**Hand-over: steering servo for 1/16 trucks**

I visited a hobby brand that sells 1/16 scale electric off-road trucks and has them made under contract. It needs a three-wire steering servo, one unit for several trucks and for the spares rack: 200,000 a year.

**What it must do**
- 0.25 N m at stall and 0.13 s for 60°, both at 4.8 V. The supply is 4.8 to 6 V, and the truck's regulator spares 1.2 A for steering.
- Pulses of 1 to 2 ms give ±45°. Some transmitters send wider ones, so it needs at least ±80° and must not wreck itself beyond that.
- Runs last 15 minutes with almost constant steering. The link pulls at 15 mm radius, 2 mm below the shaft's tip. The truck's servo saver takes the knocks, but drivers do stall the wheels against kerbs.
- Dust, wet grass and splashes, no immersion; -10 to 40 °C.
- 20 g at most with its lead. EU rules on radio interference apply.

**Fixed by the truck (heights from the pocket floor)**
- The pocket grips a plain body, 30 by 13.6 mm at its widest, without ears.
- Output axis upright, 7.5 mm from the body's middle. Only the output shaft may stand above 32 mm.
- Servo saver: 40-tooth spline, 6.35 mm over the tips and 5.95 mm at the roots, 1° taper, from 30.9 to 35.4 mm, with a 2.6 mm thread-forming screw.
- The lead leaves at the output end through an opening 8 mm wide, 3 to 9 mm up. It needs 110 mm free and a JR plug.

**Price:** 2.80 dollars ex works.

**Our means:** press shop, die casting, electronics assembly, turning, gear cutting down to module 0.3, plastics moulding and a toolroom; outside suppliers for motors, sensors, bearings, sintered parts, leads and fasteners.

## Design

**One ratio for both torque and speed**

At 4.8 V the arm must pull 0.25 / 0.015 = 17 N. Stall torque would rise with voltage, but the controller holds it at 0.25 N m by the motor's current. That limit and the gears' losses both scatter, so I size the load path for a quarter more: 0.31 N m, and 21 N at the link. The speed, 60° in 0.13 s, is 77 rpm.

A coreless or brushless motor would suit the constant steering better, but not at 2.80 dollars. I take a brushed N20 motor, 12 by 10 by 15 mm. Standing upright, its 10 mm flats fit between 1.1 mm walls, which leave about 11 mm at that height. Laid along the case it would also fit, but the drive would then have to turn a corner through a crown gear whose depth of mesh needs setting. Upright, every axis is parallel and spur gears do.

With a 6 ohm winding the motor runs at 13,000 rpm on 4.8 V and stalls at 2.45 mN m, or 2.37 after 0.2 ohm of lead, bridge and shunt. Speed allows a ratio of 13,000 / 77 = 169. Torque, with 0.89 passed on at each of four meshes, asks for 0.25 / (0.00237 × 0.627) = 168. At 168 the 60° would take 0.129 s at full speed, with nothing left for starting and friction.

So I choose 168 and a 4 ohm winding, which runs at 13,000 × √(6 / 4) = 15,900 rpm. For the same 2.37 mN m it needs 4.8 / 6.2 × √(6 / 4) = 0.95 A, and the controller holds it there.

**Four stages in a narrow case**

Three stages would need 5.5 : 1 each. A 9-tooth pinion then wants a 50-tooth wheel, and within 11.3 mm that means module 0.22. The output teeth carry 0.31 / 0.00532 = 58 N, and I don't want them that small. Four stages of 7:35, 10:36, 9:36 and 9:21 give exactly 168, with module 0.3 in the first three and 0.5 in the last.

In a row, their centres add up to 27.4 mm, but only 22.5 mm lies between the output axis and the far end. So I fold the train. The first and third gears share a pin 7.6 mm from the output, and the second runs on a far pin that stands on a hood over the motor's pinion. The wheels widen as the load grows: 0.8, 1.3, 2.4 and 3.7 mm for about 3, 8, 28 and 58 N. The output wheel lies highest, so the case is tall only over it and the third gear's pinion. It is 11.3 mm across, which leaves 0.9 mm of side wall and some 0.16 mm of air.

Metal wheels would stand more stalling, but they miss the price. Moulding makes wheel and pinion in one shot, and at 200,000 a year it pays for its tools. The first gear is acetal, the second and the output are glass-filled nylon, and the third is glass-filled PBT, so no plastic gear runs on its own kind. I estimate nominal root stresses of at most 81 MPa in the PBT, which bears 135, and 69 MPa in the output, where moist nylon bears 110. Only the motor's pinion is brass, turned and hobbed at module 0.3. Just 0.24 mm remains between its bore and its roots, too little for a plastic press fit that has to last.

The third gear loads the middle pin with 28 and 58 N on the same side. The upper support takes about 57 N, and the bending is 57 × 1.95 = 111 N mm. A 1.5 mm pin sees 340 MPa, which hardened steel carries; at 0.8 mm it would be 2,200. The far pin can be 0.8 mm, since even 36 N at mid-span gives 36 × 5.1 / 4 = 46 N mm and 910 MPa, and has to be thin, because the second gear's pinion is only 3.46 mm over its tips.

**Holding the output against the link**

The link pulls above the top bearing. With the tooth load added in its worst direction, the cover's bore takes up to 46 N and the lower bearing up to 67 N. Ball bearings would cut play, but they cost money and width. The bore has 1.1 mm of bearing length, so 46 / (6.4 × 1.1) = 6.5 MPa; the lower bearing sees 67 / (3.6 × 1.55) = 12 MPa. ABS yields near 40, but its wear against glass-filled nylon must be worked out, and may call for bushes.

The lower bearing is a hollow boss, 3.6 mm across, inside the output wheel. It can't be thicker: the third wheel passes 0.17 mm from it. Standing alone it would bend at 67 × 7.5 / 4.7 = 107 MPa, and ABS would break. Three gussets brace it from the deck up to 1.05 mm below the load, where the stress is 67 × 1.05 / 4.3 = 16 MPa, before notch and fatigue, which are still to be reckoned.

The boss is hollow because the position sensor hangs under it, a 9 mm potentiometer on the output's own axis. Two spring jaws inside the output gear grip its flatted shaft. They turn it without play but let it slide, so hardly any thrust reaches the sensor. A lug on the gear meets blocks in the cover at ±95°, inside the sensor's ±110°, and the controller stops at ±90°. At 0.31 N m the lug presses with 0.31 / 0.0043 = 72 N on 2.4 mm², or 30 MPa.

**A deck reached from both ends**

A deep tub with a lid would need a loose deck, and then the gear centres would depend on one more fit. I mould the deck into a middle case that is open at both ends: gears go in from above, motor, sensor and board from below. Two covers close it at 6.5 and 19.6 mm. All three are ABS with about 1.1 mm of wall and drafted faces. Four 1.4 by 23 mm screws pass up through the stack and reach 3.9 mm into the gear cover, where they form their own thread.

The board is 0.8 mm FR4 beside the motor, with a transistor bridge facing down and the logic up. Its controller reads the motor's current over a 0.05 ohm shunt and holds it to 0.95 A. It shorts the motor to a stop before reversing it, switches off when pulses cease and cuts the drive to a third after 3 s at stall, because a stalled servo turns 0.95² × 4.2 = 3.8 W into heat. The motor has a varistor ring against interference. The lead's 1.05 mm cores are pinched in a 0.9 mm notch, which keeps the pull off the solder, and silicone closes the exit.

The pins are pressed into the deck first. The motor with its pinion is glued in from below, then the potentiometer is screwed down, the board put in, its wires soldered and the bottom cover fitted. With the case standing on that cover and the potentiometer at its middle, the four gears drop on in order. The gear cover, screws and silicone finish it. For service the four screws free the gear cover and the gears lift off; the board stays soldered to its wires.

**What holds and what doesn't**

- Torque: 0.25 N m by calculation, at 0.95 A; it rests on the assumed mesh losses, so to be tested. If they prove higher, the limit can rise by a fifth, to the 4.8 / 4.2 = 1.14 A that the winding draws at 4.8 V. Above about 75 °C it can't draw even 0.95 A there, so its heat in a run must be worked out.
- Speed: to be tested. 15,900 rpm / 168 is 568° a second, so 60° takes 60 / 568 = 0.106 s at full speed. With an estimated 17 g mm² in the rotor and 2.5 mN m per ampere, starting adds about 17 × 10⁻⁹ × 4.2 / 0.0025² = 0.011 s. Friction and play must stay within the other 0.013 s.
- Current: held to 0.95 A, inside the 1.2 A. Left alone, the winding would draw 6 / 4.2 = 1.43 A at a 6 V stall, and 6 / 3.7 = 1.6 A at -10 °C, where copper resists less; that is too much, so the controller's limit acts at every start too. A sudden reversal at speed would draw nearly twice the full stall current for an instant, which is also too much. The controller therefore shorts the motor to a stop before reversing it, which costs a little time; the peak is still to be tested.
- Travel: gears, sensor and stops allow ±90°; the angle for each pulse rests on the controller's program, so to be tested. The stops bear a stall, not a run into them at full speed. Until the controller is shown to brake before them on any pulse, the servo can still wreck itself.
- Link load and kerb stalls: nominal stresses are within the materials. With the notch at the tooth root the estimate reaches 126 MPa at 0.31 N m, and repeated stalls as hard as that would tire the last two stages. The controller holds the stall torque at 0.25 N m on any supply, which brings this down to 126 × 0.25 / 0.31 = 102 MPa. Whether that is enough is open: it must be compared with both plastics' fatigue strength, warm and moist, and the wheels widened if it is too much. Life is to be tested.
- Mass: about 18 g estimated against 20 g; to be weighed.
- Pocket and height: met, 30 by 13.6 mm, the output 7.5 mm from the middle, and 31.3 mm of the 32 to the highest boss. The silicone stands out 1.3 mm, inside the lead's opening.
- Spline, screw and plug: met, with 40 teeth, 6.35 and 5.95 mm, 1° from 30.9 to 35.4 mm, a 2.2 mm screw hole and a JR plug. Free lead: met, about 130 mm against 110.
- Dust, splashes and temperature: to be tested. Seams are stepped, without gaskets, and only grease seals the output. Splashes call for a shaft seal and a lacquered board, which aren't in the model yet.
- Fifteen-minute runs and radio interference: to be tested.
- Price: not costed; that has to come before the tools. The brushed motor, moulded gears and plain bearings serve it.

Two more weak spots stay open. The plays that keep swollen nylon free add up to an estimated 2.8° of lost motion at the spline, or 0.7 mm at the link; the brand has yet to say whether that will do. The case also gives at 0.31 N m, by an estimated 0.13 mm at the last mesh. Contact there then relies on the teeth flexing, and at the far end of tolerance the output's tips can touch the side wall. The case needs more stiffness before release, from ribs or a glass-filled plastic. Besides, the gear moulds' core pins are lapped to suit the first shots, and every servo is run, and stalled once each way, before packing.

design.py (build123d, millimetres) builds the pieces and their assembly, and ends with product, the parts list, where each made piece names the folder of its shop programs. Its other words: bodies: what moves as one, the first standing still; joins: how the copies of a body hold; joints: a tree, each at 0 in the pose drawn; stops: copies that meet at the end of a range; couples: gears, screws, belts and cables; cables: drawn only; order: each copy with the way it comes from, and how far; show: about six seconds of the product at work; in_place: wound, tied or threaded where it sits; yearly: how many are made in a year; spec: the ratings, loads, sizes and flows of such a product; drives: what moves each axis; tools: tool points with their payload.

FILE: design.py
"""Three-wire steering servo for 1/16 scale trucks: 168:1 train of moulded spur gears, 0.25 N m and 0.13 s / 60 deg at 4.8 V."""

import math
from collections import namedtuple

from build123d import *


# Case, outside. Heights count from the bottom face, and the three case pieces share that origin.
LENGTH, WIDTH, CORNER = 30, 13.6, 0.6  # at the upper seam, where it is widest
DRAFT, BLEND, SMALL_BLEND = 0.6, 0.25, 0.1
LOW_SEAM, HIGH_SEAM = 6.5, 19.6
LOW_DECK, HIGH_DECK, DECK_CHAMFER = 27.7, 30.6, 0.7
SHOULDER_X, SHOULDER_Z = -5.2, 25.5  # where the shoulders begin to slope, and their height at the end
STEP_R = 4.2  # round step over the third gear
PAD_FOOT_X, PAD_TOP_X, PAD_FOOT_W, PAD_TOP_W = -14.3, -12.8, 12.9, 12.4
LABEL_X, LABEL_L, LABEL_W, LABEL_DEPTH = -8.7, 7.6, 11.8, 0.4
DIMPLE_D, DIMPLE_DEPTH, PIP_D, PIP_H = 2.5, 0.3, 1, 0.2
RING_D, RING_H = 9, 0.3
CAP_D, CAP_H = 2.7, 0.7  # boss over the middle pin
BOTTOM_STEP, BOTTOM_DRAFT, BOTTOM_EDGE = 0.05, 1, 0.3
SCREW_X, SCREW_Y, RECESS_MARGIN, RECESS_DEPTH = 13, 4.9, 1.8, 1
OUTPUT_X = 7.5
SPLINE_D, SPLINE_ROOT_D, SPLINE_TEETH, SPLINE_TIP, SPLINE_DRAFT = 6.35, 5.95, 40, 35.4, 1  # mates with the truck's servo saver
ARM_HOLE_D = 2.2  # for the saver's 2.6 mm thread-forming screw
ARM_HOLE_DEPTH = 4.5

# Gear train. The shift gives the thicker teeth to the pinion of each pair; tips are diameters.
# Beside each stage: its tooth force at 0.31 N m, and the root stress of pinion and wheel while one tooth carries it.
# Acetal bears 65 MPa, moist PA6-GF30 110 and PBT-GF30 135. Every contact ratio stays at 1.05 or more with the play taken up.
Stage = namedtuple("Stage", "module pressure pinion wheel centres shift pinion_tip wheel_tip backlash")
STAGES = [
    Stage(0.3, 25, 7, 35, 6.3, 0.4, 2.85, 10.9, 0.03),  # 2.7 N, 23 and 24 MPa; module 0.3 is the finest hob
    Stage(0.3, 28, 10, 36, 6.75, 0.45, 3.77, 10.85, 0.045),  # 8 N, 28 and 56 MPa
    Stage(0.3, 28, 9, 36, 6.75, 0.45, 3.46, 11.2, 0.035),  # 28 N, 63 and 81 MPa
    Stage(0.5, 27, 9, 21, 7.6, 0.35, 5.74, 11.3, 0.05),  # 58 N, 63 and 69 MPa
]
MIDDLE_X = OUTPUT_X - STAGES[3].centres
FAR_X, MOTOR_X = MIDDLE_X - STAGES[2].centres, MIDDLE_X - STAGES[0].centres

# Fits. They leave 2.8 deg of lost motion at the spline; the moulds' core pins are lapped to suit the first shots.
BACKLASH = 0.015  # off the teeth of each pinion; its wheel gives the rest of the stage's backlash, most where it is of nylon and swells
PIN_PLAY, BOSS_PLAY = 0.05, 0.08  # on the diameter: the gears on their pins, and the output on its boss
JOURNAL_PLAY = 0.1  # the output in the cover, where the nylon's swelling takes 0.025 of it
MIDDLE_PIN_PRESS, FAR_PIN_PRESS, SOCKET_PLAY = 0.02, 0.01, 0.01  # each pin is pressed into the deck and slides into the cover
END_PLAY, WHEEL_GAP = 0.05, 0.3  # at each thrust face, and between wheels that overlap: half of the gap is left when they float together
TIP_ROOM = 0.15  # between the cover and the tips of the last two wheels, which move aside under load

# Gears and pins from the deck up. A gear's Z is its underside, its FACE the width of its wheel and its H its height.
DECK_Z, DECK_T = 18.1, 1  # the gear deck's top; the high deck and the bottom are as thick as it
MIDDLE_PIN_D, MIDDLE_PIN_L, MIDDLE_PIN_Z = 1.5, 13, 17.7  # at 0.31 N m it presses on its sockets with 20 MPa at most
FAR_PIN_D, FAR_PIN_L, FAR_PIN_Z = 0.8, 6.5, 19.75
PINION_Z, PINION_H, PINION_BORE = 17.85, 1.25, 0.985  # reamed, tight on the 1 mm shaft
FIRST_Z, FIRST_FACE, FIRST_HUB_D, FIRST_HUB_H = 18.3, 0.8, 5, 1.75
SECOND_Z, SECOND_FACE = FIRST_Z + FIRST_HUB_H + WHEEL_GAP, 1.3
THIRD_Z, THIRD_FACE = SECOND_Z + SECOND_FACE + WHEEL_GAP, 2.4
OUTPUT_Z, OUTPUT_FACE = THIRD_Z + THIRD_FACE + WHEEL_GAP - END_PLAY, 3.7
FIRST_H = THIRD_Z - END_PLAY - FIRST_Z
SECOND_H = THIRD_Z + THIRD_FACE + WHEEL_GAP - SECOND_Z
THIRD_H = OUTPUT_Z + OUTPUT_FACE + END_PLAY - THIRD_Z
HUB_RECESS_D, FIRST_RECESS_H, SECOND_RECESS_H = 3.6, 1.05, 0.65  # room for the bosses that hold the pins
COLLAR_D, JOURNAL_D = 7, 6.4
TRAVEL, STOP_ANGLE = 90, 95  # the controller's limit, and where the lug meets the cover: 30 MPa on 2.4 mm2 at 0.31 N m
LUG_W, STOP_L, STOP_GAP = 3.2, 2.2, 0.15
JAW_W, JAW_T, JAW_L = 1.3, 0.8, 3.2  # two spring jaws in the output gear turn the potentiometer without play
JAW_BEND, JAW_REACH = 0.05, 0.9  # each presses on a flat with 3 N, so the shaft slides between them at 2 N
GATE_R, OUTPUT_GATE_R, GATE_POCKET_D, GATE_POCKET_H = 2.7, 3.75, 1.3, 0.12  # the gates' scars stay under the gears' faces

# Case, inside
WALL, RIB, INNER_R, GAP = 1.1, 1.2, 0.3, 0.1
LIP_H, LIP_INSET, LIP_PLAY = 0.5, 0.55, 0.05
POST_MARGIN, COVER_POST_MARGIN, LEAD_IN, BEARING_LEAD_IN = 1.85, 1.45, 0.3, 0.2
CLEAR_D, PILOT_D, PILOT_DEPTH = 1.6, 1.1, 5
LOW_CEILING, HIGH_CEILING = LOW_DECK - LABEL_DEPTH - WALL, HIGH_DECK - DECK_T
SOCKET_BOSS_D, STEP_ROOM_R = 3.2, 3.1
HOOD_D, HOOD_Z, HOOD_ROOM_Z = 6.3, 20.1, 19.25  # carries the far pin over the motor's pinion
BOSS_D, BOSS_TOP, BOSS_BORE = 3.6, 26.55, 1.75  # the output's lower bearing
GUSSET_R, THRUST_R = 5.8, 2.9  # the gussets' tops are the output's lower thrust faces
MOTOR_RIB_PITCH, MOTOR_RIB_Z, MOTOR_SEAT_PLAY, POCKET_PLAY, POT_PRESS = 4, 9, 0.02, 0.05, 0.03
LEDGE_PLACES, LEDGE_Y, BOARD_STOP_Y = (3, OUTPUT_X), 4.9, 4.5

# Bought parts
SCREW_D, SCREW_L, SCREW_PITCH, HEAD_D, HEAD_H = 1.4, 23, 0.45, 2.6, 1
POT_SCREW_L, POT_HEAD_D, POT_SCREW_R, POT_SCREW_ANGLE = 3, 4, 5.8, 27  # two flanges lap the potentiometer by 0.7 and clamp inside its seat
POT_BOSS_D, POT_EDGE = 3, 0.15
MOTOR_D, MOTOR_FLATS, MOTOR_L, SHAFT_D = 12, 10, 15, 1  # N20 can
MOTOR_BOSS_D, MOTOR_BOSS_H, TAG_Y, TAG_H = 4, 0.5, 3.5, 1
POT_D, POT_H, POT_SHAFT_D, POT_FLATS, PEG_D, PEG_AT = 9, 3.5, 1.5, 1, 1.2, Vector(2.4, 2.4)
UNIT_PLAY = 0.05  # end play inside the motor and the potentiometer
POT_TAG_PITCH, POT_TAG_Y, POT_TAG_H = 1.5, -2.6, 1.8
UNDER_DECK = DECK_Z - DECK_T
POT_SCREWS = [Vector(OUTPUT_X, 0, UNDER_DECK - POT_H) + Vector(-POT_SCREW_R, 0).rotate(Axis.Z, side * POT_SCREW_ANGLE) for side in (-1, 1)]

# Board and wiring; the bridge faces down, the logic up
BOARD_X0, BOARD_X1, BOARD_W, BOARD_T = 1.1, 13.6, 10.8, 0.8
BOARD_TAB_X, BOARD_TAB_W, BOARD_R = 11, 5.9, 0.5
BOARD_HEEL_L, BOARD_HEEL_W = 1.1, 8.4
BOARD_Z = LOW_SEAM + LIP_H
WIRE_HOLE_D, WIRE_PITCH, WIRE_D, HOLE_ROW_Y = 0.7, 1.4, 0.7, 4.25
LEAD_HOLES = [(11.6, k * WIRE_PITCH) for k in (-1, 0, 1)]  # ground, supply, signal
MOTOR_HOLES = [(6.4, k * HOLE_ROW_Y) for k in (-1, 1)]
POT_HOLES = [(3.6 + k * WIRE_PITCH, HOLE_ROW_Y) for k in (-1, 0, 1)]  # 3.3 V, wiper, ground

# Lead, and its JR plug for 0.64 mm square pins at 2.54 mm pitch
CORE_D, RIBBON_W, RIBBON_T = 1.05, 3.3, 1.1
BEAD_W, BEAD_H, BEAD_OUT = 5.4, 3.2, 1.3
NOTCH_W, NOTCH_H, BEAD_IN = 4.1, 0.9, 0.5  # the notch pinches the cores by a seventh and takes the pull off the solder
LEAD_Z = LOW_SEAM - NOTCH_H / 2
PLUG_L, PLUG_W, PLUG_T, PLUG_PITCH = 14, 7.8, 2.6, 2.54
PLUG_GRIP, KEY_CHAMFER, NOSE_R, NOSE_WALL = 5, 0.4, 0.5, 0.8
GRIP_STEP = 0.15  # the grip stands proud of the nose at the sides and the back
CHAMBER, MOUTH, CONTACT, CONTACT_T = 1.8, 1, 1.4, 0.2
WINDOW_FROM, WINDOW_TO, LATCH_TIP, LATCH_W = 5.8, 10.5, 8.4, 1.3  # from the plug's rear
PLUG_AT = Location((-21.3, -11.5, 8.7), (91, 63, 21))

UP, DOWN = (Align.CENTER, Align.CENTER, Align.MIN), (Align.CENTER, Align.CENTER, Align.MAX)
SCREWS = [(sx * SCREW_X, sy * SCREW_Y) for sx in (-1, 1) for sy in (-1, 1)]


def lean(height, angle=DRAFT):
    """How far a drafted wall leans over that height."""
    return height * math.tan(math.radians(angle))


def level(z):
    return Plane.XY.offset(z)


LOW_INSET = lean(HIGH_SEAM - LOW_SEAM)  # how much narrower each side is at the lower seam


def outline(inset=0.0):
    """The case's plan, set in from its widest."""
    with BuildSketch() as plan:
        RectangleRounded(LENGTH - 2 * inset, WIDTH - 2 * inset, max(CORNER - inset, 0.3))
    return plan.sketch


def corner_blocks(margin):
    """Four blocks that reach in from the corners to that margin beyond the case screws."""
    size = 8
    with BuildSketch() as plan:
        with GridLocations(2 * (SCREW_X - margin) + size, 2 * (SCREW_Y - margin) + size, 2, 2):
            RectangleRounded(size, size, margin)
    return plan.sketch


def room(mouth, end, inset, margin=POST_MARGIN, draft=DRAFT):
    """The room between the walls and the four screw posts, from the height of its mouth to that of its end."""
    with BuildPart() as space:
        for z in (mouth, end):
            closer = lean(abs(z - mouth), draft)
            blocks = corner_blocks(margin + closer)
            with BuildSketch(level(z)) as plan:
                Rectangle(LENGTH - 2 * (inset + closer), WIDTH - 2 * (inset + closer))
                add(blocks, mode=Mode.SUBTRACT)
                fillet([corner for axis in (Axis.X, Axis.Y) for wall in (0, -1) for corner in plan.vertices().group_by(axis)[wall]], INNER_R * 1.5)
        loft(ruled=True)
        fillet(space.edges().group_by(Axis.Z)[-1 if end > mouth else 0], INNER_R)
    return space.part


def tower_outline(inset=0.0):
    """The plan of the high deck with its round step."""
    with BuildSketch() as plan:
        with Locations(((MIDDLE_X + LENGTH / 2) / 2, 0)):
            Rectangle(LENGTH / 2 - MIDDLE_X - 2 * inset, WIDTH - 2 * inset)
        with Locations((MIDDLE_X, 0)):
            Circle(STEP_R - inset)
        fillet(plan.vertices(), CORNER)
    return plan.sketch


def side_ribs(places, y):
    """A rib on each long wall at each x, reaching in as far as y."""
    reach = WIDTH / 2 - WALL / 2 - LOW_INSET - y
    with BuildSketch() as plan:
        with Locations([(x, side * (y + reach / 2)) for x in places for side in (-1, 1)]):
            Rectangle(RIB, reach)
    return plan.sketch


def centre_rib(x0, x1):
    with BuildSketch() as plan:
        with Locations(((x0 + x1) / 2, 0)):
            Rectangle(abs(x1 - x0), RIB)
    return plan.sketch


def double_d(diameter, flats):
    with BuildSketch() as plan:
        Circle(diameter / 2)
        Rectangle(diameter, flats, mode=Mode.INTERSECT)
    return plan.sketch


def drafted(diameter, height, angle=DRAFT):
    """A round boss or core pin that rises from z = 0 and has that diameter at its tip; a negative height hangs."""
    with BuildPart() as pin:
        Cone(diameter / 2 + lean(abs(height), angle), diameter / 2, abs(height), rotation=(0 if height > 0 else 180, 0, 90), align=UP)
    return pin.part


def socket(diameter, depth, lead_in=LEAD_IN, angle=30):
    """A hole that goes up from z = 0, with a lead-in at its mouth."""
    with BuildPart() as hole:
        Cylinder(diameter / 2, depth, align=UP)
        Cone(diameter / 2 + lean(lead_in, angle), diameter / 2, lead_in, align=UP)
    return hole.part


def pilot_hole(depth):
    """A cored hole for a thread-forming screw, going up from z = 0."""
    with BuildPart() as hole:
        add(drafted(PILOT_D - 2 * lean(depth), depth))
        Cone(CLEAR_D / 2, PILOT_D / 2 - lean(LEAD_IN), LEAD_IN, rotation=(0, 0, 90), align=UP)
    return hole.part


def dimple():
    """A gate's dimple with its pip, sunk from z = 0."""
    with BuildPart() as dent:
        Cone(DIMPLE_D / 2 - DIMPLE_DEPTH, DIMPLE_D / 2, DIMPLE_DEPTH, align=DOWN)
        with Locations((0, 0, -DIMPLE_DEPTH)):
            add(drafted(PIP_D, PIP_H, 20), mode=Mode.SUBTRACT)
    return dent.part


def rings(piece, z):
    """The piece's full circular edges at that height."""
    return piece.edges().filter_by(lambda edge: edge.is_closed).filter_by_position(Axis.Z, z - 0.01, z + 0.01)


def polar(radius, angle):
    return radius * math.cos(angle), radius * math.sin(angle)


def involute(angle):
    return math.tan(angle) - angle


def involute_gear(stage, teeth, shift, thinning, tip, mating_tip, turn):
    """A spur gear's section with fully round roots below the mating tips' reach; one tooth points at the angle turn."""
    pressure, pitch = math.radians(stage.pressure), 2 * math.pi / teeth
    base = stage.module * teeth / 2 * math.cos(pressure)
    foot = stage.centres - mating_tip / 2
    start = max(base, foot)

    def half_tooth(r):
        thickness = math.pi / 2 + 2 * shift * math.tan(pressure) - thinning / stage.module
        return thickness / teeth + involute(pressure) - involute(math.acos(min(base / r, 1)))

    flank = [start + (tip / 2 - start) * (k / 4) ** 1.5 for k in range(5)]
    edges = []
    for middle in (math.radians(turn) + k * pitch for k in range(teeth)):
        for side in (-1, 1):
            edges.append(Edge.make_spline([polar(r, middle + side * half_tooth(r)) for r in flank]))
            if foot < base:
                edges.append(Edge.make_line(*(polar(r, middle + side * half_tooth(base)) for r in (foot, base))))
        edges.append(Edge.make_three_point_arc(*(polar(tip / 2, middle + side * half_tooth(tip / 2)) for side in (-1, 0, 1))))
        root_from, root_to = middle + half_tooth(start), middle + pitch - half_tooth(start)
        edges.append(Edge.make_tangent_arc(polar(foot, root_from), polar(-1, root_from - math.acos(base / start)), polar(foot, root_to)))
    section = Face(Wire(edges))
    return section if section.normal_at().Z > 0 else -section


def pinion(stage, toward):
    """A stage's pinion, with a gap facing its wheel."""
    return involute_gear(stage, stage.pinion, stage.shift, BACKLASH, stage.pinion_tip, stage.wheel_tip, toward + 180 / stage.pinion)


def wheel(stage, toward):
    """A stage's wheel, with a tooth pointing at its pinion; its shift takes up what the centres leave."""
    pressure, teeth = math.radians(stage.pressure), stage.pinion + stage.wheel
    working = math.acos(stage.module * teeth / 2 * math.cos(pressure) / stage.centres)
    shift = (involute(working) - involute(pressure)) * teeth / 2 / math.tan(pressure) - stage.shift
    return involute_gear(stage, stage.wheel, shift, stage.backlash - BACKLASH, stage.wheel_tip, stage.pinion_tip, toward)


def gate_ring(radius, first, apart):
    """Three gates under a gear; their flows meet halfway between them."""
    return [polar(radius, math.radians(first + k * apart)) for k in (-1, 0, 1)]


# On the glass-filled gears each weld line runs through the middle of a tooth, never a root; on the output they lie 69 deg from straight ahead and in the lug.
GEAR_GATES = gate_ring(GATE_R, 0, 120)
OUTPUT_GATES = gate_ring(OUTPUT_GATE_R, 180, 8 * 360 / STAGES[3].wheel)


def gate_pockets(gates):
    with BuildPart() as pockets:
        with Locations(gates):
            Cone(GATE_POCKET_D / 2, GATE_POCKET_D / 2 - GATE_POCKET_H, GATE_POCKET_H, align=UP)
    return pockets.part


def middle_skin():
    with BuildPart() as skin:
        extrude(level(HIGH_SEAM) * outline(), LOW_SEAM - HIGH_SEAM, taper=DRAFT)
    return skin.part


def bottom_skin():
    with BuildPart() as skin:
        extrude(level(LOW_SEAM) * outline(LOW_INSET + BOTTOM_STEP), -LOW_SEAM, taper=BOTTOM_DRAFT)
    return skin.part


def hood_clearance():
    """The room that the first wheel needs on its way down past the hood."""
    with BuildPart() as room:
        with Locations((MIDDLE_X, 0, THIRD_Z)):
            add(drafted(STAGES[0].wheel_tip + 2 * GAP, DECK_Z - THIRD_Z))
    return room.part


def make_gear_cover():
    seam = level(HIGH_SEAM)
    with BuildPart() as cover:
        extrude(seam * outline(), LOW_DECK - HIGH_SEAM, taper=DRAFT)
        with BuildSketch(Plane.XZ):  # sloping shoulders
            Polygon((SHOULDER_X, LOW_DECK), (-LENGTH / 2, LOW_DECK), (-LENGTH / 2, SHOULDER_Z), align=None)
        extrude(amount=WIDTH, both=True, mode=Mode.SUBTRACT)
        fillet(cover.edges().filter_by(lambda edge: edge.center().Z > SHOULDER_Z - BLEND and abs(edge.center().X - SHOULDER_X) > BLEND), BLEND)
        with BuildPart() as pad:  # label pad
            for z, x, width in ((SHOULDER_Z, PAD_FOOT_X, PAD_FOOT_W), (LOW_DECK, PAD_TOP_X, PAD_TOP_W)):
                with BuildSketch(level(z)):
                    with Locations((x, 0)):
                        RectangleRounded(MIDDLE_X - x, width, 0.3, align=(Align.MIN, Align.CENTER))
            loft()
            fillet(pad.edges().group_by(Axis.Z)[-1], SMALL_BLEND)
        extrude(seam * tower_outline(), HIGH_DECK - DECK_CHAMFER - HIGH_SEAM, taper=DRAFT)
        loft([cover.faces().sort_by(Axis.Z)[-1], level(HIGH_DECK) * tower_outline(DECK_CHAMFER + lean(HIGH_DECK - HIGH_SEAM)).face()])
        fillet(cover.faces().filter_by(Axis.Z).sort_by(Axis.Z)[-1].edges(), BLEND)
        with BuildPart():  # cove at the foot of the round step
            cove_r = STEP_R - lean(HIGH_DECK - HIGH_SEAM) + BLEND
            with Locations((MIDDLE_X, 0, LOW_DECK + BLEND)):
                Cylinder(cove_r, 2 * BLEND, align=DOWN)
                Torus(cove_r, BLEND, mode=Mode.SUBTRACT)
        for x, diameter, height, edge in ((OUTPUT_X, RING_D, RING_H, 0.18), (MIDDLE_X, CAP_D, CAP_H, 0.3)):
            with Locations((x, 0, HIGH_DECK)):
                Cylinder(diameter / 2, height, align=UP)
            fillet(cover.edges().group_by(Axis.Z)[-1], edge)
        fillet(rings(cover, HIGH_DECK), SMALL_BLEND)
        with BuildSketch(level(LOW_DECK)):
            with Locations((LABEL_X, 0)):
                RectangleRounded(LABEL_L, LABEL_W, 0.3)
        extrude(amount=-LABEL_DEPTH, taper=10, mode=Mode.SUBTRACT)
        fillet(cover.edges(Select.LAST).group_by(Axis.Z)[0], SMALL_BLEND)
        with Locations((LABEL_X, 0, LOW_DECK - LABEL_DEPTH)):
            add(dimple(), mode=Mode.SUBTRACT)

        # The room for the gears follows the shoulders, the pad and the high deck
        with BuildPart(mode=Mode.SUBTRACT):
            add(room(HIGH_SEAM, HIGH_CEILING, WALL, COVER_POST_MARGIN))
            with BuildPart(mode=Mode.INTERSECT):
                with BuildSketch(Plane.XZ):
                    Polygon((-LENGTH / 2, HIGH_SEAM), (LENGTH / 2, HIGH_SEAM), (LENGTH / 2, HIGH_CEILING), (MIDDLE_X + WALL, HIGH_CEILING),
                            (MIDDLE_X + WALL, LOW_CEILING), (LABEL_X - DIMPLE_D / 2, LOW_CEILING), (-LENGTH / 2, SHOULDER_Z - WALL), align=None)
                extrude(amount=WIDTH, both=True)
                with Locations((MIDDLE_X, 0, LOW_CEILING)):
                    add(drafted(2 * STEP_ROOM_R, HIGH_CEILING - LOW_CEILING))
        for x, stage, top in ((MIDDLE_X, STAGES[2], THIRD_Z + THIRD_FACE + 2 * WHEEL_GAP), (OUTPUT_X + GAP, STAGES[3], HIGH_CEILING)):  # the walls are eased round two wheels, the output's toward the screw posts
            with Locations((x, 0, HIGH_SEAM)):
                add(drafted(stage.wheel_tip + 2 * TIP_ROOM, top - HIGH_SEAM), rotation=(0, 0, 90), mode=Mode.SUBTRACT)
        extrude(seam * outline(LIP_INSET), LIP_H, mode=Mode.SUBTRACT)
        for x, diameter, ceiling, gear_top, pin_top in ((MIDDLE_X, MIDDLE_PIN_D, HIGH_CEILING, THIRD_Z + THIRD_H, MIDDLE_PIN_Z + MIDDLE_PIN_L),
                                                        (FAR_X, FAR_PIN_D, LOW_CEILING, SECOND_Z + SECOND_H, FAR_PIN_Z + FAR_PIN_L)):  # pin sockets
            mouth = gear_top + END_PLAY
            with Locations((x, 0, mouth)):
                Cylinder(diameter / 2 + WALL, ceiling - mouth, align=UP)
                add(socket(diameter + SOCKET_PLAY, pin_top + END_PLAY - mouth, BEARING_LEAD_IN, 45), mode=Mode.SUBTRACT)
        with BuildSketch(level(HIGH_CEILING).shift_origin((OUTPUT_X, 0, HIGH_CEILING))):  # stops for the output's lug
            for side in (-1, 1):
                with Locations(Rot(0, 0, side * STOP_ANGLE) * Pos(COLLAR_D / 3, side * (LUG_W + STOP_L) / 2)):
                    Rectangle(WIDTH / 2 - WALL / 2 - COLLAR_D / 3, STOP_L, align=(Align.MIN, Align.CENTER))
            Circle(COLLAR_D / 2 + GAP, mode=Mode.SUBTRACT)
        extrude(amount=OUTPUT_Z + OUTPUT_FACE + STOP_GAP - HIGH_CEILING)
        with Locations((OUTPUT_X, 0, HIGH_CEILING)):  # the output's upper bearing
            add(socket(JOURNAL_D + JOURNAL_PLAY, HIGH_DECK + RING_H - HIGH_CEILING, BEARING_LEAD_IN), mode=Mode.SUBTRACT)
        with Locations([(x, y, HIGH_SEAM + LIP_H) for x, y in SCREWS]):  # pilot holes
            add(pilot_hole(PILOT_DEPTH), mode=Mode.SUBTRACT)
    return cover.part


def make_middle_case():
    under = level(UNDER_DECK)
    ledge = BOARD_Z + BOARD_T + GAP
    first_seat, second_seat = FIRST_Z + FIRST_RECESS_H - END_PLAY, SECOND_Z + SECOND_RECESS_H - END_PLAY
    end_wall = LENGTH / 2 - WALL / 2 - LOW_INSET
    with BuildPart() as case:
        add(middle_skin())
        # Stepped seams, and a room on each side of the gear deck
        extrude(level(HIGH_SEAM) * outline(LIP_INSET + LIP_PLAY), LIP_H)
        extrude(level(LOW_SEAM) * outline(LOW_INSET + LIP_INSET), LIP_H, mode=Mode.SUBTRACT)
        add(room(HIGH_SEAM + LIP_H, DECK_Z, WALL), mode=Mode.SUBTRACT)
        add(room(LOW_SEAM, UNDER_DECK, LOW_INSET + WALL), mode=Mode.SUBTRACT)

        # On the deck: the hood with the far pin, the middle pin's boss and the output's bearing
        with BuildPart():
            with Locations((MOTOR_X, 0, DECK_Z)):
                add(drafted(HOOD_D, HOOD_Z - DECK_Z))
            with Locations((FAR_X, 0, HOOD_Z)):
                Cylinder(SOCKET_BOSS_D / 2, second_seat - HOOD_Z, align=UP)
            add(hood_clearance(), mode=Mode.SUBTRACT)
        with Locations((MOTOR_X, 0, UNDER_DECK)):
            add(socket(MOTOR_BOSS_D + MOTOR_SEAT_PLAY, HOOD_ROOM_Z - UNDER_DECK, BEARING_LEAD_IN), mode=Mode.SUBTRACT)
        with Locations((MIDDLE_X, 0, DECK_Z)):
            add(drafted(SOCKET_BOSS_D, first_seat - DECK_Z))
        for x, diameter, mouth, floor in ((MIDDLE_X, MIDDLE_PIN_D - MIDDLE_PIN_PRESS, first_seat, MIDDLE_PIN_Z), (FAR_X, FAR_PIN_D - FAR_PIN_PRESS, second_seat, FAR_PIN_Z)):
            with Locations((x, 0, mouth)):
                add(socket(diameter, mouth - floor, LEAD_IN / 2), rotation=(180, 0, 0), mode=Mode.SUBTRACT)
        thrust = OUTPUT_Z - END_PLAY
        with Locations((OUTPUT_X, 0, DECK_Z)):
            add(drafted(BOSS_D, thrust - DECK_Z))
        with Locations((OUTPUT_X, 0, thrust)):
            Cylinder(BOSS_D / 2, BOSS_TOP - thrust, align=UP)
        chamfer(case.edges().group_by(Axis.Z)[-1], BEARING_LEAD_IN)
        for angle, reach in ((-90, GUSSET_R), (0, LENGTH / 2 - OUTPUT_X - WALL + GAP), (90, GUSSET_R)):  # gussets tie it to three walls
            for z, length in ((DECK_Z, reach), (thrust, THRUST_R)):
                with BuildSketch(level(z)):
                    with Locations(Location((OUTPUT_X, 0), angle)):
                        Rectangle(length, RIB + 2 * lean(thrust - z), align=(Align.MIN, Align.CENTER))
            loft()
        with Locations((OUTPUT_X, 0, UNDER_DECK)):
            add(drafted(BOSS_BORE, BOSS_TOP - UNDER_DECK), mode=Mode.SUBTRACT)

        # Under the deck: ribs that hold the motor and the potentiometer, and ledges for the board
        motor_end = MOTOR_D / 2 + POCKET_PLAY
        wall_x = MOTOR_X + motor_end + RIB / 2
        pot_r = POT_D / 2 - POT_PRESS  # the ribs' draft leads it in, and their roots grip it
        extrude(under * side_ribs([MOTOR_X - MOTOR_RIB_PITCH / 2, MOTOR_X + MOTOR_RIB_PITCH / 2], MOTOR_FLATS / 2 + POCKET_PLAY), MOTOR_RIB_Z - UNDER_DECK, taper=DRAFT)
        extrude(under * centre_rib(-end_wall, MOTOR_X - motor_end), MOTOR_RIB_Z - UNDER_DECK, taper=DRAFT)
        with BuildSketch(under):
            with Locations((wall_x, 0)):
                Rectangle(RIB, WIDTH - WALL)
        extrude(amount=END_PLAY - POT_H, taper=DRAFT)
        extrude(under * centre_rib(OUTPUT_X + pot_r, end_wall), -POT_H, taper=DRAFT)
        for x, y in zip(LEDGE_PLACES, (LEDGE_Y, pot_r)):
            extrude(under * side_ribs([x], y), ledge - UNDER_DECK, taper=DRAFT)
        extrude(under * side_ribs([wall_x], BOARD_STOP_Y), BOARD_Z - UNDER_DECK, taper=DRAFT)
        bosses = [at + (0, 0, END_PLAY) for at in POT_SCREWS]  # short, so that the screws' flanges clamp the potentiometer first
        with BuildPart():
            with BuildSketch(under):
                with Locations([(at.X, at.Y) for at in bosses]):
                    Circle(POT_BOSS_D / 2)
                    Rectangle(bosses[0].X - wall_x, POT_BOSS_D - RIB, align=(Align.MAX, Align.CENTER))
            extrude(amount=END_PLAY - POT_H, taper=DRAFT)
            with Locations((OUTPUT_X, 0, UNDER_DECK - POT_H)):
                add(drafted(2 * pot_r, POT_H), mode=Mode.SUBTRACT)
        with Locations(bosses):
            add(pilot_hole(POT_SCREW_L + 0.5), mode=Mode.SUBTRACT)
        with Locations(PEG_AT + (OUTPUT_X, 0, UNDER_DECK)):
            add(socket(PEG_D + POCKET_PLAY, DECK_T), mode=Mode.SUBTRACT)
        with Locations([(x, y, LOW_SEAM + LIP_H) for x, y in SCREWS]):
            add(drafted(CLEAR_D, HIGH_SEAM - LOW_SEAM), mode=Mode.SUBTRACT)
    return case.part


def make_bottom_cover():
    with BuildPart() as cover:
        add(bottom_skin())
        extrude(corner_blocks(RECESS_MARGIN), RECESS_DEPTH, mode=Mode.SUBTRACT)
        fillet(cover.edges().group_by(Axis.Z)[0], BOTTOM_EDGE)
        add(dimple(), rotation=(180, 0, 0), mode=Mode.SUBTRACT)
        # Lip, room, and the ribs that carry the board and back up the motor
        extrude(level(LOW_SEAM) * outline(LOW_INSET + LIP_INSET + LIP_PLAY), LIP_H)
        with BuildPart(mode=Mode.SUBTRACT):
            add(room(BOARD_Z, DECK_T, LOW_INSET + BOTTOM_STEP + WALL, draft=BOTTOM_DRAFT))
            extrude(corner_blocks(RECESS_MARGIN + WALL), RECESS_DEPTH + WALL, mode=Mode.SUBTRACT)
        extrude(level(DECK_T) * side_ribs(LEDGE_PLACES, LEDGE_Y), BOARD_Z - DECK_T, taper=DRAFT)
        for side in (-1, 1):
            extrude(level(DECK_T) * centre_rib(MOTOR_X + side * TAG_Y, MOTOR_X + side * MOTOR_D / 2), UNDER_DECK - MOTOR_L - GAP - DECK_T, taper=DRAFT)
        with Locations([(x, y, RECESS_DEPTH) for x, y in SCREWS]):
            add(drafted(CLEAR_D, BOARD_Z - RECESS_DEPTH), mode=Mode.SUBTRACT)
        with Locations((LENGTH / 2, 0, LOW_SEAM - NOTCH_H)):  # the lead's notch
            Box(4 * WALL, NOTCH_W, NOTCH_H + LIP_H, align=UP, mode=Mode.SUBTRACT)
    return cover.part


def make_motor_pinion():
    with BuildPart() as gear:
        extrude(pinion(STAGES[0], 0), PINION_H)
        Cylinder(PINION_BORE / 2, PINION_H, align=UP, mode=Mode.SUBTRACT)
    return gear.part


def make_first_gear():
    with BuildPart() as gear:
        extrude(wheel(STAGES[0], 180), FIRST_FACE)
        add(drafted(FIRST_HUB_D, FIRST_HUB_H))
        fillet(rings(gear, FIRST_FACE), INNER_R)
        extrude(level(FIRST_HUB_H) * pinion(STAGES[1], 180), FIRST_H - FIRST_HUB_H)
        add(drafted(HUB_RECESS_D, FIRST_RECESS_H), mode=Mode.SUBTRACT)
        fillet(rings(gear, FIRST_RECESS_H), (HUB_RECESS_D - SOCKET_BOSS_D) / 2)
        with Locations((0, 0, FIRST_RECESS_H)):
            add(socket(MIDDLE_PIN_D + PIN_PLAY, FIRST_H), mode=Mode.SUBTRACT)
        add(gate_pockets(GEAR_GATES), mode=Mode.SUBTRACT)
    return gear.part


def make_second_gear():
    with BuildPart() as gear:
        extrude(wheel(STAGES[1], 0), SECOND_FACE)
        extrude(level(SECOND_FACE) * pinion(STAGES[2], 0), SECOND_H - SECOND_FACE)
        add(drafted(HUB_RECESS_D, SECOND_RECESS_H), mode=Mode.SUBTRACT)
        fillet(rings(gear, SECOND_RECESS_H), (HUB_RECESS_D - SOCKET_BOSS_D) / 2)
        with Locations((0, 0, SECOND_RECESS_H)):
            add(socket(FAR_PIN_D + PIN_PLAY, SECOND_H), mode=Mode.SUBTRACT)
        add(gate_pockets(GEAR_GATES), mode=Mode.SUBTRACT)
    return gear.part


def make_third_gear():
    with BuildPart() as gear:
        extrude(wheel(STAGES[2], 180), THIRD_FACE)
        extrude(level(THIRD_FACE) * pinion(STAGES[3], 0), THIRD_H - THIRD_FACE)
        add(socket(MIDDLE_PIN_D + PIN_PLAY, THIRD_H), mode=Mode.SUBTRACT)
        add(gate_pockets(GEAR_GATES), mode=Mode.SUBTRACT)
    return gear.part


def make_output_gear():
    collar, journal, tip = HIGH_CEILING - END_PLAY - OUTPUT_Z, HIGH_DECK + RING_H - OUTPUT_Z, SPLINE_TIP - OUTPUT_Z
    jaw_tips = BOSS_TOP + STOP_GAP - OUTPUT_Z
    step = 2 * math.pi / SPLINE_TEETH
    with BuildPart() as gear:
        tooth = ((SPLINE_ROOT_D, -0.4), (SPLINE_D, -0.1), (SPLINE_D, 0.1), (SPLINE_ROOT_D, 0.4))
        for z in (journal, tip):
            with BuildSketch(level(z)):
                Polygon(*[polar(d / 2 - lean(z - journal, SPLINE_DRAFT), (k + part) * step) for k in range(SPLINE_TEETH) for d, part in tooth], align=None)
        loft(ruled=True)
        with BuildPart(mode=Mode.INTERSECT) as blank:  # the rounded tip leads the saver on
            Cylinder(JOURNAL_D / 2, tip, align=UP)
            fillet(blank.edges().group_by(Axis.Z)[-1], 0.6)
        # Journal, thrust collar, wheel, and the stop lug, which fills teeth that never come into mesh
        Cylinder(JOURNAL_D / 2, journal, align=UP)
        Cylinder(COLLAR_D / 2, collar, align=UP)
        extrude(wheel(STAGES[3], 180), OUTPUT_FACE)
        with BuildSketch():
            Circle(STAGES[3].wheel_tip / 2)
            Rectangle(WIDTH, LUG_W, align=(Align.MIN, Align.CENTER), mode=Mode.INTERSECT)
        extrude(amount=collar)
        # Underneath: the bore that runs on the deck's boss, and the jaws that hang from its roof
        add(socket(BOSS_D + BOSS_PLAY, jaw_tips, BEARING_LEAD_IN), mode=Mode.SUBTRACT)
        with BuildSketch(level(jaw_tips)):
            Circle((BOSS_D + BOSS_PLAY) / 2)
            with GridLocations(0, POT_FLATS - 2 * JAW_BEND + JAW_T, 1, 2):
                RectangleRounded(JAW_W, JAW_T, JAW_T / 4, mode=Mode.SUBTRACT)
        extrude(amount=JAW_L, mode=Mode.SUBTRACT)
        add(gate_pockets(OUTPUT_GATES), mode=Mode.SUBTRACT)
        with Locations((0, 0, tip)):
            add(drafted(ARM_HOLE_D - 2 * lean(ARM_HOLE_DEPTH), -ARM_HOLE_DEPTH), mode=Mode.SUBTRACT)
            Cone(ARM_HOLE_D / 2 - 0.1, ARM_HOLE_D / 2 + 0.1, 0.2, align=DOWN, mode=Mode.SUBTRACT)
    return gear.part


def board_outline():
    """The board's plan: its tab reaches between two screw posts to the lead, and its heel between two ribs to the motor."""
    with BuildSketch() as plan:
        with Locations((BOARD_X0, 0)):
            Rectangle(BOARD_TAB_X - BOARD_X0, BOARD_W, align=(Align.MIN, Align.CENTER))
            Rectangle(BOARD_X1 - BOARD_X0, BOARD_TAB_W, align=(Align.MIN, Align.CENTER))
            Rectangle(BOARD_HEEL_L, BOARD_HEEL_W, align=(Align.MAX, Align.CENTER))
        fillet(plan.vertices(), BOARD_R)
    return plan.sketch


def make_control_board():
    with BuildPart() as board:
        extrude(board_outline(), BOARD_T)
        with Locations([(x, -y) for x, y in LEAD_HOLES + MOTOR_HOLES + POT_HOLES]):
            Hole(WIRE_HOLE_D / 2)
    return board.part


def make_motor():  # can, magnets and brush cap, with the front face at z = 0
    with BuildPart() as motor:
        extrude(double_d(MOTOR_D, MOTOR_FLATS), -MOTOR_L)
        chamfer(motor.edges().group_by(Axis.Z)[-1], LEAD_IN)
        Cylinder(MOTOR_BOSS_D / 2, MOTOR_BOSS_H, align=UP)
        with Locations((0, 0, -MOTOR_L)):
            Cylinder(MOTOR_BOSS_D / 2, TAG_H, align=DOWN)
            with GridLocations(0, 2 * TAG_Y, 1, 2):
                Box(1.2, 0.2, TAG_H, align=DOWN)
        with Locations((0, 0, -1)):
            Cylinder(MOTOR_FLATS / 2 - 0.7, MOTOR_L - 2.5, align=DOWN, mode=Mode.SUBTRACT)
        with Locations((0, 0, -MOTOR_L)):
            Cylinder(SHAFT_D / 2 + 0.015, MOTOR_L + MOTOR_BOSS_H, align=UP, mode=Mode.SUBTRACT)
    return motor.part


def make_motor_rotor():  # shaft, three-pole armature and commutator
    core_r, core_l = MOTOR_FLATS / 2 - 0.9, MOTOR_L - 6
    with BuildPart() as rotor:
        with BuildSketch(level(-1.5)):
            Circle(core_r)
            with PolarLocations(core_r, 3):
                Rectangle(core_r, 0.9, mode=Mode.SUBTRACT)
        extrude(amount=-core_l)
        with Locations((0, 0, -1 - UNIT_PLAY)):
            Cylinder(SHAFT_D, MOTOR_L - 2.5 - 2 * UNIT_PLAY, align=DOWN)
        with Locations((0, 0, UNIT_PLAY - MOTOR_L)):
            Cylinder(SHAFT_D / 2, MOTOR_L - UNIT_PLAY + PINION_Z + PINION_H - UNDER_DECK, align=UP)
    return rotor.part


def make_potentiometer():  # its mounting face is at z = 0
    with BuildPart() as pot:
        Cylinder(POT_D / 2, POT_H, align=DOWN)
        chamfer(pot.edges().group_by(Axis.Z)[-1], POT_EDGE)
        with Locations(PEG_AT):
            Cylinder(PEG_D / 2, DECK_T, align=UP)
        with Locations((0, POT_TAG_Y, -POT_H)):
            with GridLocations(POT_TAG_PITCH, 0, 3, 1):
                Box(0.8, 0.2, POT_TAG_H, align=DOWN)
        with Locations((0, 0, -1)):
            Cylinder(POT_D / 2 - 1, POT_H - 2, align=DOWN, mode=Mode.SUBTRACT)
        Cylinder(POT_SHAFT_D / 2 + 0.02, POT_H - 0.3, align=DOWN, mode=Mode.SUBTRACT)
    return pot.part


def make_potentiometer_shaft():  # flatted shaft with the wiper's carrier
    shoulder = BOSS_TOP - STOP_GAP - UNDER_DECK
    with BuildPart() as shaft:
        extrude(level(shoulder) * double_d(POT_SHAFT_D - 0.1, POT_FLATS), 2 * STOP_GAP + JAW_REACH)
        chamfer(shaft.edges().group_by(Axis.Z)[-1].filter_by(GeomType.LINE), 0.15)
        with Locations((0, 0, shoulder)):
            Cylinder(POT_SHAFT_D / 2, shoulder + POT_H - 0.4, align=DOWN)
        with Locations((0, 0, -1 - UNIT_PLAY)):
            Cylinder(POT_D / 2 - 1.2, POT_H - 2 - 2 * UNIT_PLAY, align=DOWN)
    return shaft.part


def make_pin(diameter, length):
    with BuildPart() as pin:
        Cylinder(diameter / 2, length, align=UP)
        chamfer(pin.edges().filter_by(GeomType.CIRCLE), diameter / 10)
    return pin.part


def make_screw(length, flange=0):
    """A thread-forming pan head screw with a cross recess; the shank points down from z = 0."""
    with BuildPart() as screw:
        Cylinder(HEAD_D / 2, HEAD_H, align=UP)
        fillet(screw.edges().group_by(Axis.Z)[-1], HEAD_H * 0.6)
        if flange:
            Cylinder(flange / 2, HEAD_H * 0.3, align=UP)
        Cylinder(SCREW_D / 2, length, align=DOWN)
        chamfer(screw.edges().group_by(Axis.Z)[0], SCREW_D / 5)
        for plane in (Plane.XZ, Plane.YZ):
            with BuildSketch(plane):
                with Locations((0, HEAD_H)):
                    Trapezoid(HEAD_D * 0.65, HEAD_H * 0.7, 52, rotation=180, align=(Align.CENTER, Align.MIN))
            extrude(amount=SCREW_D / 8, both=True, mode=Mode.SUBTRACT)
    return screw.part


def make_sealant():
    """The silicone that beds the lead in its notch and swells on both sides of the wall; its origin is on the lead."""
    face, inner = Plane.YZ, -(LOW_INSET + BOTTOM_STEP + WALL + lean(BEAD_H, BOTTOM_DRAFT))
    with BuildPart() as bead:
        for x, width, height in ((-WALL / 2, BEAD_W, BEAD_H), (BEAD_OUT / 2, BEAD_W * 0.87, BEAD_H * 0.8), (BEAD_OUT, RIBBON_W * 1.15, RIBBON_T * 1.4)):
            with BuildSketch(face.offset(x)):
                SlotOverall(width, height)
        loft()
        with Locations((-LENGTH / 2, 0, -LEAD_Z)):
            add(middle_skin(), mode=Mode.SUBTRACT)
            add(bottom_skin(), mode=Mode.SUBTRACT)
        with Locations((inner, 0, LOW_SEAM - LEAD_Z)):  # in the notch and behind the wall
            Box(-inner, NOTCH_W, NOTCH_H, align=(Align.MIN, Align.CENTER, Align.MAX))
            Box(BEAD_IN, BEAD_W, NOTCH_H + BEAD_IN, align=(Align.MAX, Align.CENTER, Align.MAX))
        with BuildSketch(face):
            SlotOverall(RIBBON_W, RIBBON_T)
        extrude(amount=2 * BEAD_OUT, both=True, mode=Mode.SUBTRACT)
    return bead.part


def make_plug_housing():
    """The wires enter at x = 0, the nose points to -x, and the latches lie on top."""
    rear, ways = Plane.YZ, [(k * PLUG_PITCH, 0) for k in (-1, 0, 1)]
    window = (-(WINDOW_FROM + WINDOW_TO) / 2, WINDOW_TO - WINDOW_FROM)
    with BuildPart() as housing:
        with Locations((0, 0, PLUG_T / 2)):
            Box(PLUG_L, PLUG_W - 2 * GRIP_STEP, PLUG_T - GRIP_STEP, align=(Align.MAX, Align.CENTER, Align.MAX))
        fillet(housing.edges().filter_by(Axis.Z).group_by(Axis.X)[0], NOSE_R)
        with BuildSketch(rear):  # two chamfers key it in the receiver
            with Locations([(side * (PLUG_W / 2 - GRIP_STEP), GRIP_STEP - PLUG_T / 2) for side in (-1, 1)]):
                RegularPolygon(KEY_CHAMFER, 4)
        extrude(amount=-PLUG_L, mode=Mode.SUBTRACT)
        Box(PLUG_GRIP, PLUG_W, PLUG_T, align=(Align.MAX, Align.CENTER, Align.CENTER))
        with BuildSketch(rear):
            with Locations(ways):
                Rectangle(CHAMBER, CHAMBER)
        extrude(amount=NOSE_WALL - PLUG_L, mode=Mode.SUBTRACT)
        with BuildSketch(rear.offset(-PLUG_L)):
            with Locations(ways):
                Rectangle(MOUTH + 2 * lean(NOSE_WALL, 20), MOUTH + 2 * lean(NOSE_WALL, 20))
        extrude(amount=NOSE_WALL, taper=20, mode=Mode.SUBTRACT)
        with BuildSketch():  # windows, which leave the three latches standing
            with Locations([(window[0], y) for y, _ in ways]):
                Rectangle(window[1], CHAMBER)
            with Locations([(-(WINDOW_FROM + LATCH_TIP) / 2, y) for y, _ in ways]):
                Rectangle(LATCH_TIP - WINDOW_FROM, LATCH_W, mode=Mode.SUBTRACT)
        extrude(amount=PLUG_T, mode=Mode.SUBTRACT)
        with Locations((window[0], 0, PLUG_T / 2)):
            Box(window[1], PLUG_W, 0.1, align=DOWN, mode=Mode.SUBTRACT)
        with Locations([(-LATCH_TIP, y, CHAMBER / 2) for y, _ in ways]):  # barbs
            Box(0.6, LATCH_W, 0.4, align=(Align.MIN, Align.CENTER, Align.MAX))
    return housing.part


def make_contact():
    """A crimped socket, placed as in the housing's middle chamber."""
    rear, floor, nose = Plane.YZ, -CHAMBER / 2, NOSE_WALL - PLUG_L
    band = 1.1
    with BuildPart() as contact:
        with Locations((nose, 0, floor)):  # socket, floor and crimp
            Box(-LATCH_TIP - nose, CONTACT, CONTACT, align=(Align.MIN, Align.CENTER, Align.MIN))
            Box(-nose - 1, CONTACT / 2, CONTACT_T, align=(Align.MIN, Align.CENTER, Align.MIN))
        with BuildSketch(rear.offset(-1)):
            with Locations((0, floor + CHAMBER / 2)):
                RectangleRounded(CONTACT, CHAMBER - CONTACT_T, CONTACT / 3)
                Circle(CORE_D / 2 + 0.02, mode=Mode.SUBTRACT)
        extrude(amount=-PLUG_GRIP / 2)
        with BuildSketch(level(floor + CONTACT)):  # spring tongue, and the band that the latch holds
            with Locations((-(LATCH_TIP + WINDOW_TO) / 2, 0)):
                SlotOverall(WINDOW_TO - LATCH_TIP, CONTACT * 0.6)
        extrude(amount=CONTACT_T)
        with BuildSketch(rear.offset(-LATCH_TIP)):
            RectangleRounded(CONTACT + CONTACT_T, CHAMBER, CONTACT_T)
        extrude(amount=-band)
        with Locations((nose, 0, floor + CONTACT_T)):
            Box(-LATCH_TIP - nose, CONTACT - 2 * CONTACT_T, CONTACT - 2 * CONTACT_T, align=(Align.MIN, Align.CENTER, Align.MIN), mode=Mode.SUBTRACT)
    return contact.part


# The ribbon from the notch to the plug: a point on its middle, its heading, and how far it has twisted upright.
LEAD_RUN = [
    ((14, 0, LEAD_Z), (1, 0, 0), 0),
    ((16.3, 0, LEAD_Z), (1, 0, -0.1), 0),
    ((22.3, -0.5, 3), (1, 0.1, -0.25), 75),
    ((28.2, 5.5, 3), (0.25, 1, 0.1), 75),
    ((25.7, 20, 5.8), (-0.35, 1, 0.2), 65),
    ((14.7, 36.5, 9.7), (-0.9, 0.8, 0.25), 80),
    ((-2, 41, 12.3), (-1, -0.3, 0.03), 90),
    ((-15, 21, 10.2), (-0.25, -1, -0.1), 90),
    ((-19.2, -2.5, 8.6), (-0.2, -1, -0.03), 90),
]


def way(*points):
    return [["case", list(Vector(at)), list(Vector(heading).normalized())] for at, heading in points]


def lead_core(k):
    """One core from its hole in the board to its contact: k is -1 for ground, 0 for the supply and 1 for the signal."""
    x, y = LEAD_HOLES[k + 1]
    points = [((x, y, BOARD_Z - CORE_D / 4), (1, -0.35 * k, -0.65))]
    for at, heading, twist in LEAD_RUN:
        heading = Vector(heading).normalized()
        flat = Vector(0, 0, 1).cross(heading).normalized()
        across = flat * math.cos(math.radians(twist)) + flat.cross(heading) * math.sin(math.radians(twist))
        points.append((Vector(at) + across * (k * CORE_D), heading))
    plug = Plane(PLUG_AT)
    points += [(plug.from_local_coords((x, -k * PLUG_PITCH, 0)), -plug.x_dir) for x in (0, -2)]
    return way(*points)


def motor_wire(k):
    (x, y), side = MOTOR_HOLES[k], 2 * k - 1
    low = UNDER_DECK - MOTOR_L - TAG_H * 0.6
    return way(((MOTOR_X + 0.6, side * TAG_Y, low), (1, 0, 0)), ((x - (BOARD_Z - low), side * TAG_Y, low), (1, 0, 0)), ((x, y, BOARD_Z), (0, 0, 1)))

def pot_wire(k):
    x, y = POT_HOLES[k]
    tag = Vector(OUTPUT_X + (k - 1) * POT_TAG_PITCH, POT_TAG_Y + 0.1, UNDER_DECK - POT_H - POT_TAG_H * 0.75)
    return way((tag, (x - tag.X, y - tag.Y, 0)), ((x, y, BOARD_Z + BOARD_T), (0, 0, -1)))


if __name__ == "__main__":
    case_screw, pot_screw, contact = make_screw(SCREW_L), make_screw(POT_SCREW_L, POT_HEAD_D), make_contact()
    assembly = Compound(children=[
        Location((0, 0, 0)) * make_middle_case(),  # Middle case-1
        Location((0, 0, 0)) * make_gear_cover(),  # Gear cover-1
        Location((0, 0, 0)) * make_bottom_cover(),  # Bottom cover-1
        Location((MOTOR_X, 0, UNDER_DECK)) * make_motor(),  # Motor-1
        Location((MOTOR_X, 0, UNDER_DECK)) * make_motor_rotor(),  # Motor rotor-1
        Location((MOTOR_X, 0, PINION_Z)) * make_motor_pinion(),  # Motor pinion-1
        Location((MIDDLE_X, 0, MIDDLE_PIN_Z)) * make_pin(MIDDLE_PIN_D, MIDDLE_PIN_L),  # Middle pin-1
        Location((FAR_X, 0, FAR_PIN_Z)) * make_pin(FAR_PIN_D, FAR_PIN_L),  # Far pin-1
        Location((MIDDLE_X, 0, FIRST_Z)) * make_first_gear(),  # First gear-1
        Location((FAR_X, 0, SECOND_Z)) * make_second_gear(),  # Second gear-1
        Location((MIDDLE_X, 0, THIRD_Z)) * make_third_gear(),  # Third gear-1
        Location((OUTPUT_X, 0, OUTPUT_Z)) * make_output_gear(),  # Output gear-1
        Location((OUTPUT_X, 0, UNDER_DECK)) * make_potentiometer(),  # Potentiometer-1
        Location((OUTPUT_X, 0, UNDER_DECK)) * make_potentiometer_shaft(),  # Potentiometer shaft-1
        *[Location(at, (180, 0, 0)) * pot_screw for at in POT_SCREWS],  # Potentiometer screw
        Location((0, 0, BOARD_Z + BOARD_T), (180, 0, 0)) * make_control_board(),  # Control board-1
        *[Location((x, y, RECESS_DEPTH), (180, 0, 0)) * case_screw for x, y in SCREWS],  # Case screw
        Location((LENGTH / 2, 0, LEAD_Z)) * make_sealant(),  # Sealant-1
        PLUG_AT * make_plug_housing(),  # Plug housing-1
        *[PLUG_AT * Location((0, k * PLUG_PITCH, 0)) * contact for k in (-1, 0, 1)],  # Plug contact
    ])

MOTOR = "brushed DC motor N20, 12 x 10 x 15, neodymium magnets, varistor ring, 4.8 to 6 V, 4 ohm, 15900 rpm and 3 mN m at 4.8 V"
POTENTIOMETER = "rotary potentiometer 5 kohm linear, 9 mm, 220 deg, with flatted 1.5 mm shaft"
PLUG = "power and signal lead with JR servo plug: 3 sockets at 2.54 mm, 3 A, crimped on 140 mm of three-core 28 AWG ribbon"
STALL_TORQUE, TOP_TORQUE, ARM = 0.25, 0.31, 15  # N m that the controller holds, and that the load path is sized for; the saver's arm in mm


def own_thread(length):
    return [{"male": True, "d": SCREW_D, "pitch": -SCREW_PITCH, "from": [0, 0, 0], "to": [0, 0, -length]}]


def hinge(name, x, z, **more):
    return {"name": name, "type": "hinge", "on": "case", "moves": name, "at": [x, 0, z], "axis": [0, 0, 1], **more}


def mesh(stage, follows, drive, *between):
    return {"follows": follows, "drive": drive, "ratio": -stage.wheel / stage.pinion, "between": list(between)}


FROM_ABOVE, FROM_BELOW = {"from": [0, 0, 1], "travel": 20}, {"from": [0, 0, -1], "travel": 25}

product = {
    "name": "RC car steering servo",
    "yearly": 200000,
    "pieces": {
        "Middle case": {"folder": "middle_case", "material": "ABS", "finish": "black plastic"},
        "Gear cover": {"folder": "gear_cover", "material": "ABS", "finish": "black plastic"},
        "Bottom cover": {"folder": "bottom_cover", "material": "ABS", "finish": "black plastic"},
        "Motor pinion": {"folder": "motor_pinion", "material": "brass C360", "finish": "brass"},
        "First gear": {"folder": "first_gear", "material": "acetal (POM)", "finish": "white plastic"},
        "Second gear": {"folder": "second_gear", "material": "PA6-GF30", "finish": "#e4e2c4 plastic"},
        "Third gear": {"folder": "third_gear", "material": "PBT-GF30", "finish": "white plastic"},
        "Output gear": {"folder": "output_gear", "material": "PA6-GF30", "finish": "#e4e2c4 plastic"},
        "Control board": {"folder": "control_board", "material": "FR4", "finish": "green plastic"},
        "Motor": {"bought": MOTOR, "material": "steel", "finish": "zinc steel", "grams": 4.4},
        "Motor rotor": {"bought": MOTOR, "material": "steel", "finish": "steel", "grams": 2},
        "Potentiometer": {"bought": POTENTIOMETER, "material": "PBT-GF30", "finish": "dark grey plastic", "grams": 1.1},
        "Potentiometer shaft": {"bought": POTENTIOMETER, "material": "brass", "finish": "brass", "grams": 0.4},
        "Middle pin": {"bought": "needle pin 1.5 x 13, hardened to 60 HRC and ground", "material": "bearing steel 100Cr6", "finish": "steel", "grams": 0.18},
        "Far pin": {"bought": "needle pin 0.8 x 6.5, hardened to 60 HRC and ground", "material": "bearing steel 100Cr6", "finish": "steel", "grams": 0.03},
        "Case screw": {"bought": "thread-forming pan head screw 1.4 x 23, cross recess", "material": "steel", "finish": "blackened steel", "grams": 0.3, "threads": own_thread(SCREW_L)},
        "Potentiometer screw": {"bought": "thread-forming flange head screw 1.4 x 3, 4 mm flange, cross recess", "material": "steel", "finish": "zinc steel", "grams": 0.08, "threads": own_thread(POT_SCREW_L)},
        "Sealant": {"bought": "neutral-cure silicone sealant, one bead round the lead", "material": "silicone", "finish": "#f2f2f0 plastic", "grams": 0.02},
        "Plug housing": {"bought": PLUG, "material": "PBT-GF30", "finish": "black plastic", "grams": 0.22},
        "Plug contact": {"bought": PLUG, "material": "phosphor bronze", "finish": "gold", "grams": 0.1},
    },
    "bodies": {
        "case": ["Middle case-1"],
        "output": ["Output gear-1", "Potentiometer shaft-1"],
        "third gear": ["Third gear-1"],
        "second gear": ["Second gear-1"],
        "first gear": ["First gear-1"],
        "rotor": ["Motor rotor-1", "Motor pinion-1"],
    },
    "joins": [
        ["Motor pinion-1", "Motor rotor-1", "press"],
        ["Motor-1", "Middle case-1", "glue"],
        ["Middle pin-1", "Middle case-1", "press"],
        ["Far pin-1", "Middle case-1", "press"],
        ["Potentiometer shaft-1", "Output gear-1", "clamp"],  # the spring jaws carry the turn and let the gear float to its own thrust faces
    ],
    # All bearings are plain and greased. The output swings at 120 rpm at most, on the deck's boss and in the cover's bore.
    "joints": [
        hinge("output", OUTPUT_X, HIGH_DECK, range=[-TRAVEL, TRAVEL]),
        hinge("third gear", MIDDLE_X, THIRD_Z + THIRD_H / 2),
        hinge("second gear", FAR_X, SECOND_Z + SECOND_H / 2),
        hinge("first gear", MIDDLE_X, FIRST_Z + FIRST_HUB_H),
        hinge("rotor", MOTOR_X, UNDER_DECK),
    ],
    "stops": [{"joint": "output", "at": side * STOP_ANGLE, "between": ["Output gear-1", "Gear cover-1"]} for side in (-1, 1)],
    "couples": [
        mesh(STAGES[3], "third gear", "output", "Third gear-1", "Output gear-1"),
        mesh(STAGES[2], "second gear", "third gear", "Second gear-1", "Third gear-1"),
        mesh(STAGES[1], "first gear", "second gear", "First gear-1", "Second gear-1"),
        mesh(STAGES[0], "rotor", "first gear", "Motor pinion-1", "First gear-1"),
    ],
    # Held to 0.95 A on any supply: 2.37 mN m x 168 x 0.89 ** 4 = 0.25 N m at stall, a third of it for long; at 4.8 V 15900 rpm / 168 = 568 deg/s
    "drives": [{"joint": "output", "by": ["Motor-1", "Motor rotor-1"], "rated": 0.08, "peak": STALL_TORQUE, "speed": 565, "brake": False}],
    "tools": [{"on": "Output gear-1", "at": [OUTPUT_X, 0, SPLINE_TIP], "payload_kg": 1.6}],  # no weight, but the steering link's sideways pull at stall
    # Supply: 4.8 to 6 V from the receiver, 1 A at most, on the red and brown cores to J1; the plug is rated 3 A.
    # Logic: 3.3 V, 5 mA, from the regulator U2, for the controller U1, the N gates and the potentiometer.
    # Motor: the bridge Q1 to Q4 (30 V, 3 A; Q5 and Q6 shift and interlock its P gates) through J2 and two 28 AWG wires. R2, a 0.05 ohm shunt in the bridge's ground leg, shows U1 the current.
    # Potentiometer: 3.3 V, wiper and ground through J3 and three wires; the wiper goes to U1's converter.
    # Command: pulses of 1 to 2 ms on the orange core, through R1 to U1. When they cease, or the wiper's signal does, U1 switches the motor off.
    # There is no brake, fan or stop button. U1 is bought with a program that must keep the output 5 deg short of its stops and cut the drive to a third after 3 s at stall.
    # The program must also hold the motor to 0.95 A on any supply, at every start too, and short it to a stop before reversing it.
    # The lead's three cores are one ribbon as far as the plug
    "cables": [
        *[{"d": CORE_D, "finish": finish, "through": lead_core(k)} for k, finish in ((-1, "#6e4034 plastic"), (0, "#d0261e plastic"), (1, "#e8921a plastic"))],
        *[{"d": WIRE_D, "finish": finish, "through": motor_wire(k)} for k, finish in enumerate(("red plastic", "black plastic"))],
        *[{"d": WIRE_D, "finish": finish, "through": pot_wire(k)} for k, finish in enumerate(("red plastic", "yellow plastic", "black plastic"))],
    ],
    "order": [
        {"put": ["Middle case-1"]},
        {"put": ["Middle pin-1", "Far pin-1"], **FROM_ABOVE},  # pressed to their height; then the case is turned over
        {"group": "motor", "steps": [{"put": ["Motor-1", "Motor rotor-1"]}, {"put": ["Motor pinion-1"], **FROM_ABOVE}]},
        {"put": ["@motor"], **FROM_BELOW},
        {"put": ["Potentiometer-1", "Potentiometer shaft-1"], **FROM_BELOW},
        {"put": ["Potentiometer screw-1", "Potentiometer screw-2"], **FROM_BELOW},
        {"put": ["Control board-1"], **FROM_BELOW},
        # The plug comes made up on its lead, which is soldered to the board with the five inner wires
        {"put": ["Plug housing-1", "Plug contact-1", "Plug contact-2", "Plug contact-3"], **FROM_ABOVE},
        {"put": ["Bottom cover-1"], **FROM_BELOW},  # it holds the board; the case is turned back and stands on it
        {"put": ["First gear-1"], **FROM_ABOVE},
        {"put": ["Second gear-1"], **FROM_ABOVE},
        {"put": ["Third gear-1"], **FROM_ABOVE},
        {"put": ["Output gear-1"], **FROM_ABOVE},  # with the potentiometer at its middle and the lug toward the lead
        {"put": ["Gear cover-1"], **FROM_ABOVE},
        {"put": [f"Case screw-{k + 1}" for k in range(len(SCREWS))], **FROM_BELOW},
        {"put": ["Sealant-1"], "in_place": "poured"},
    ],
    "show": [
        {"move": {"output": 45}, "seconds": 0.8},
        {"move": {"output": -45}, "seconds": 1.2},
        {"move": {"output": TRAVEL}, "seconds": 1.4},
        {"move": {"output": -TRAVEL}, "seconds": 1.6},
        {"move": {"output": 0}, "seconds": 1},
    ],
    "spec": {
        "grams": 18,
        "volts": 6,
        "watts": 6,
        "loads": [{"joint": "output", "newton_metres": TOP_TORQUE}, {"on": "Output gear-1", "newtons": round(TOP_TORQUE * 1000 / ARM), "way": [0, 1, 0], "at": [OUTPUT_X, 0, SPLINE_TIP - 2]}],
    },
}
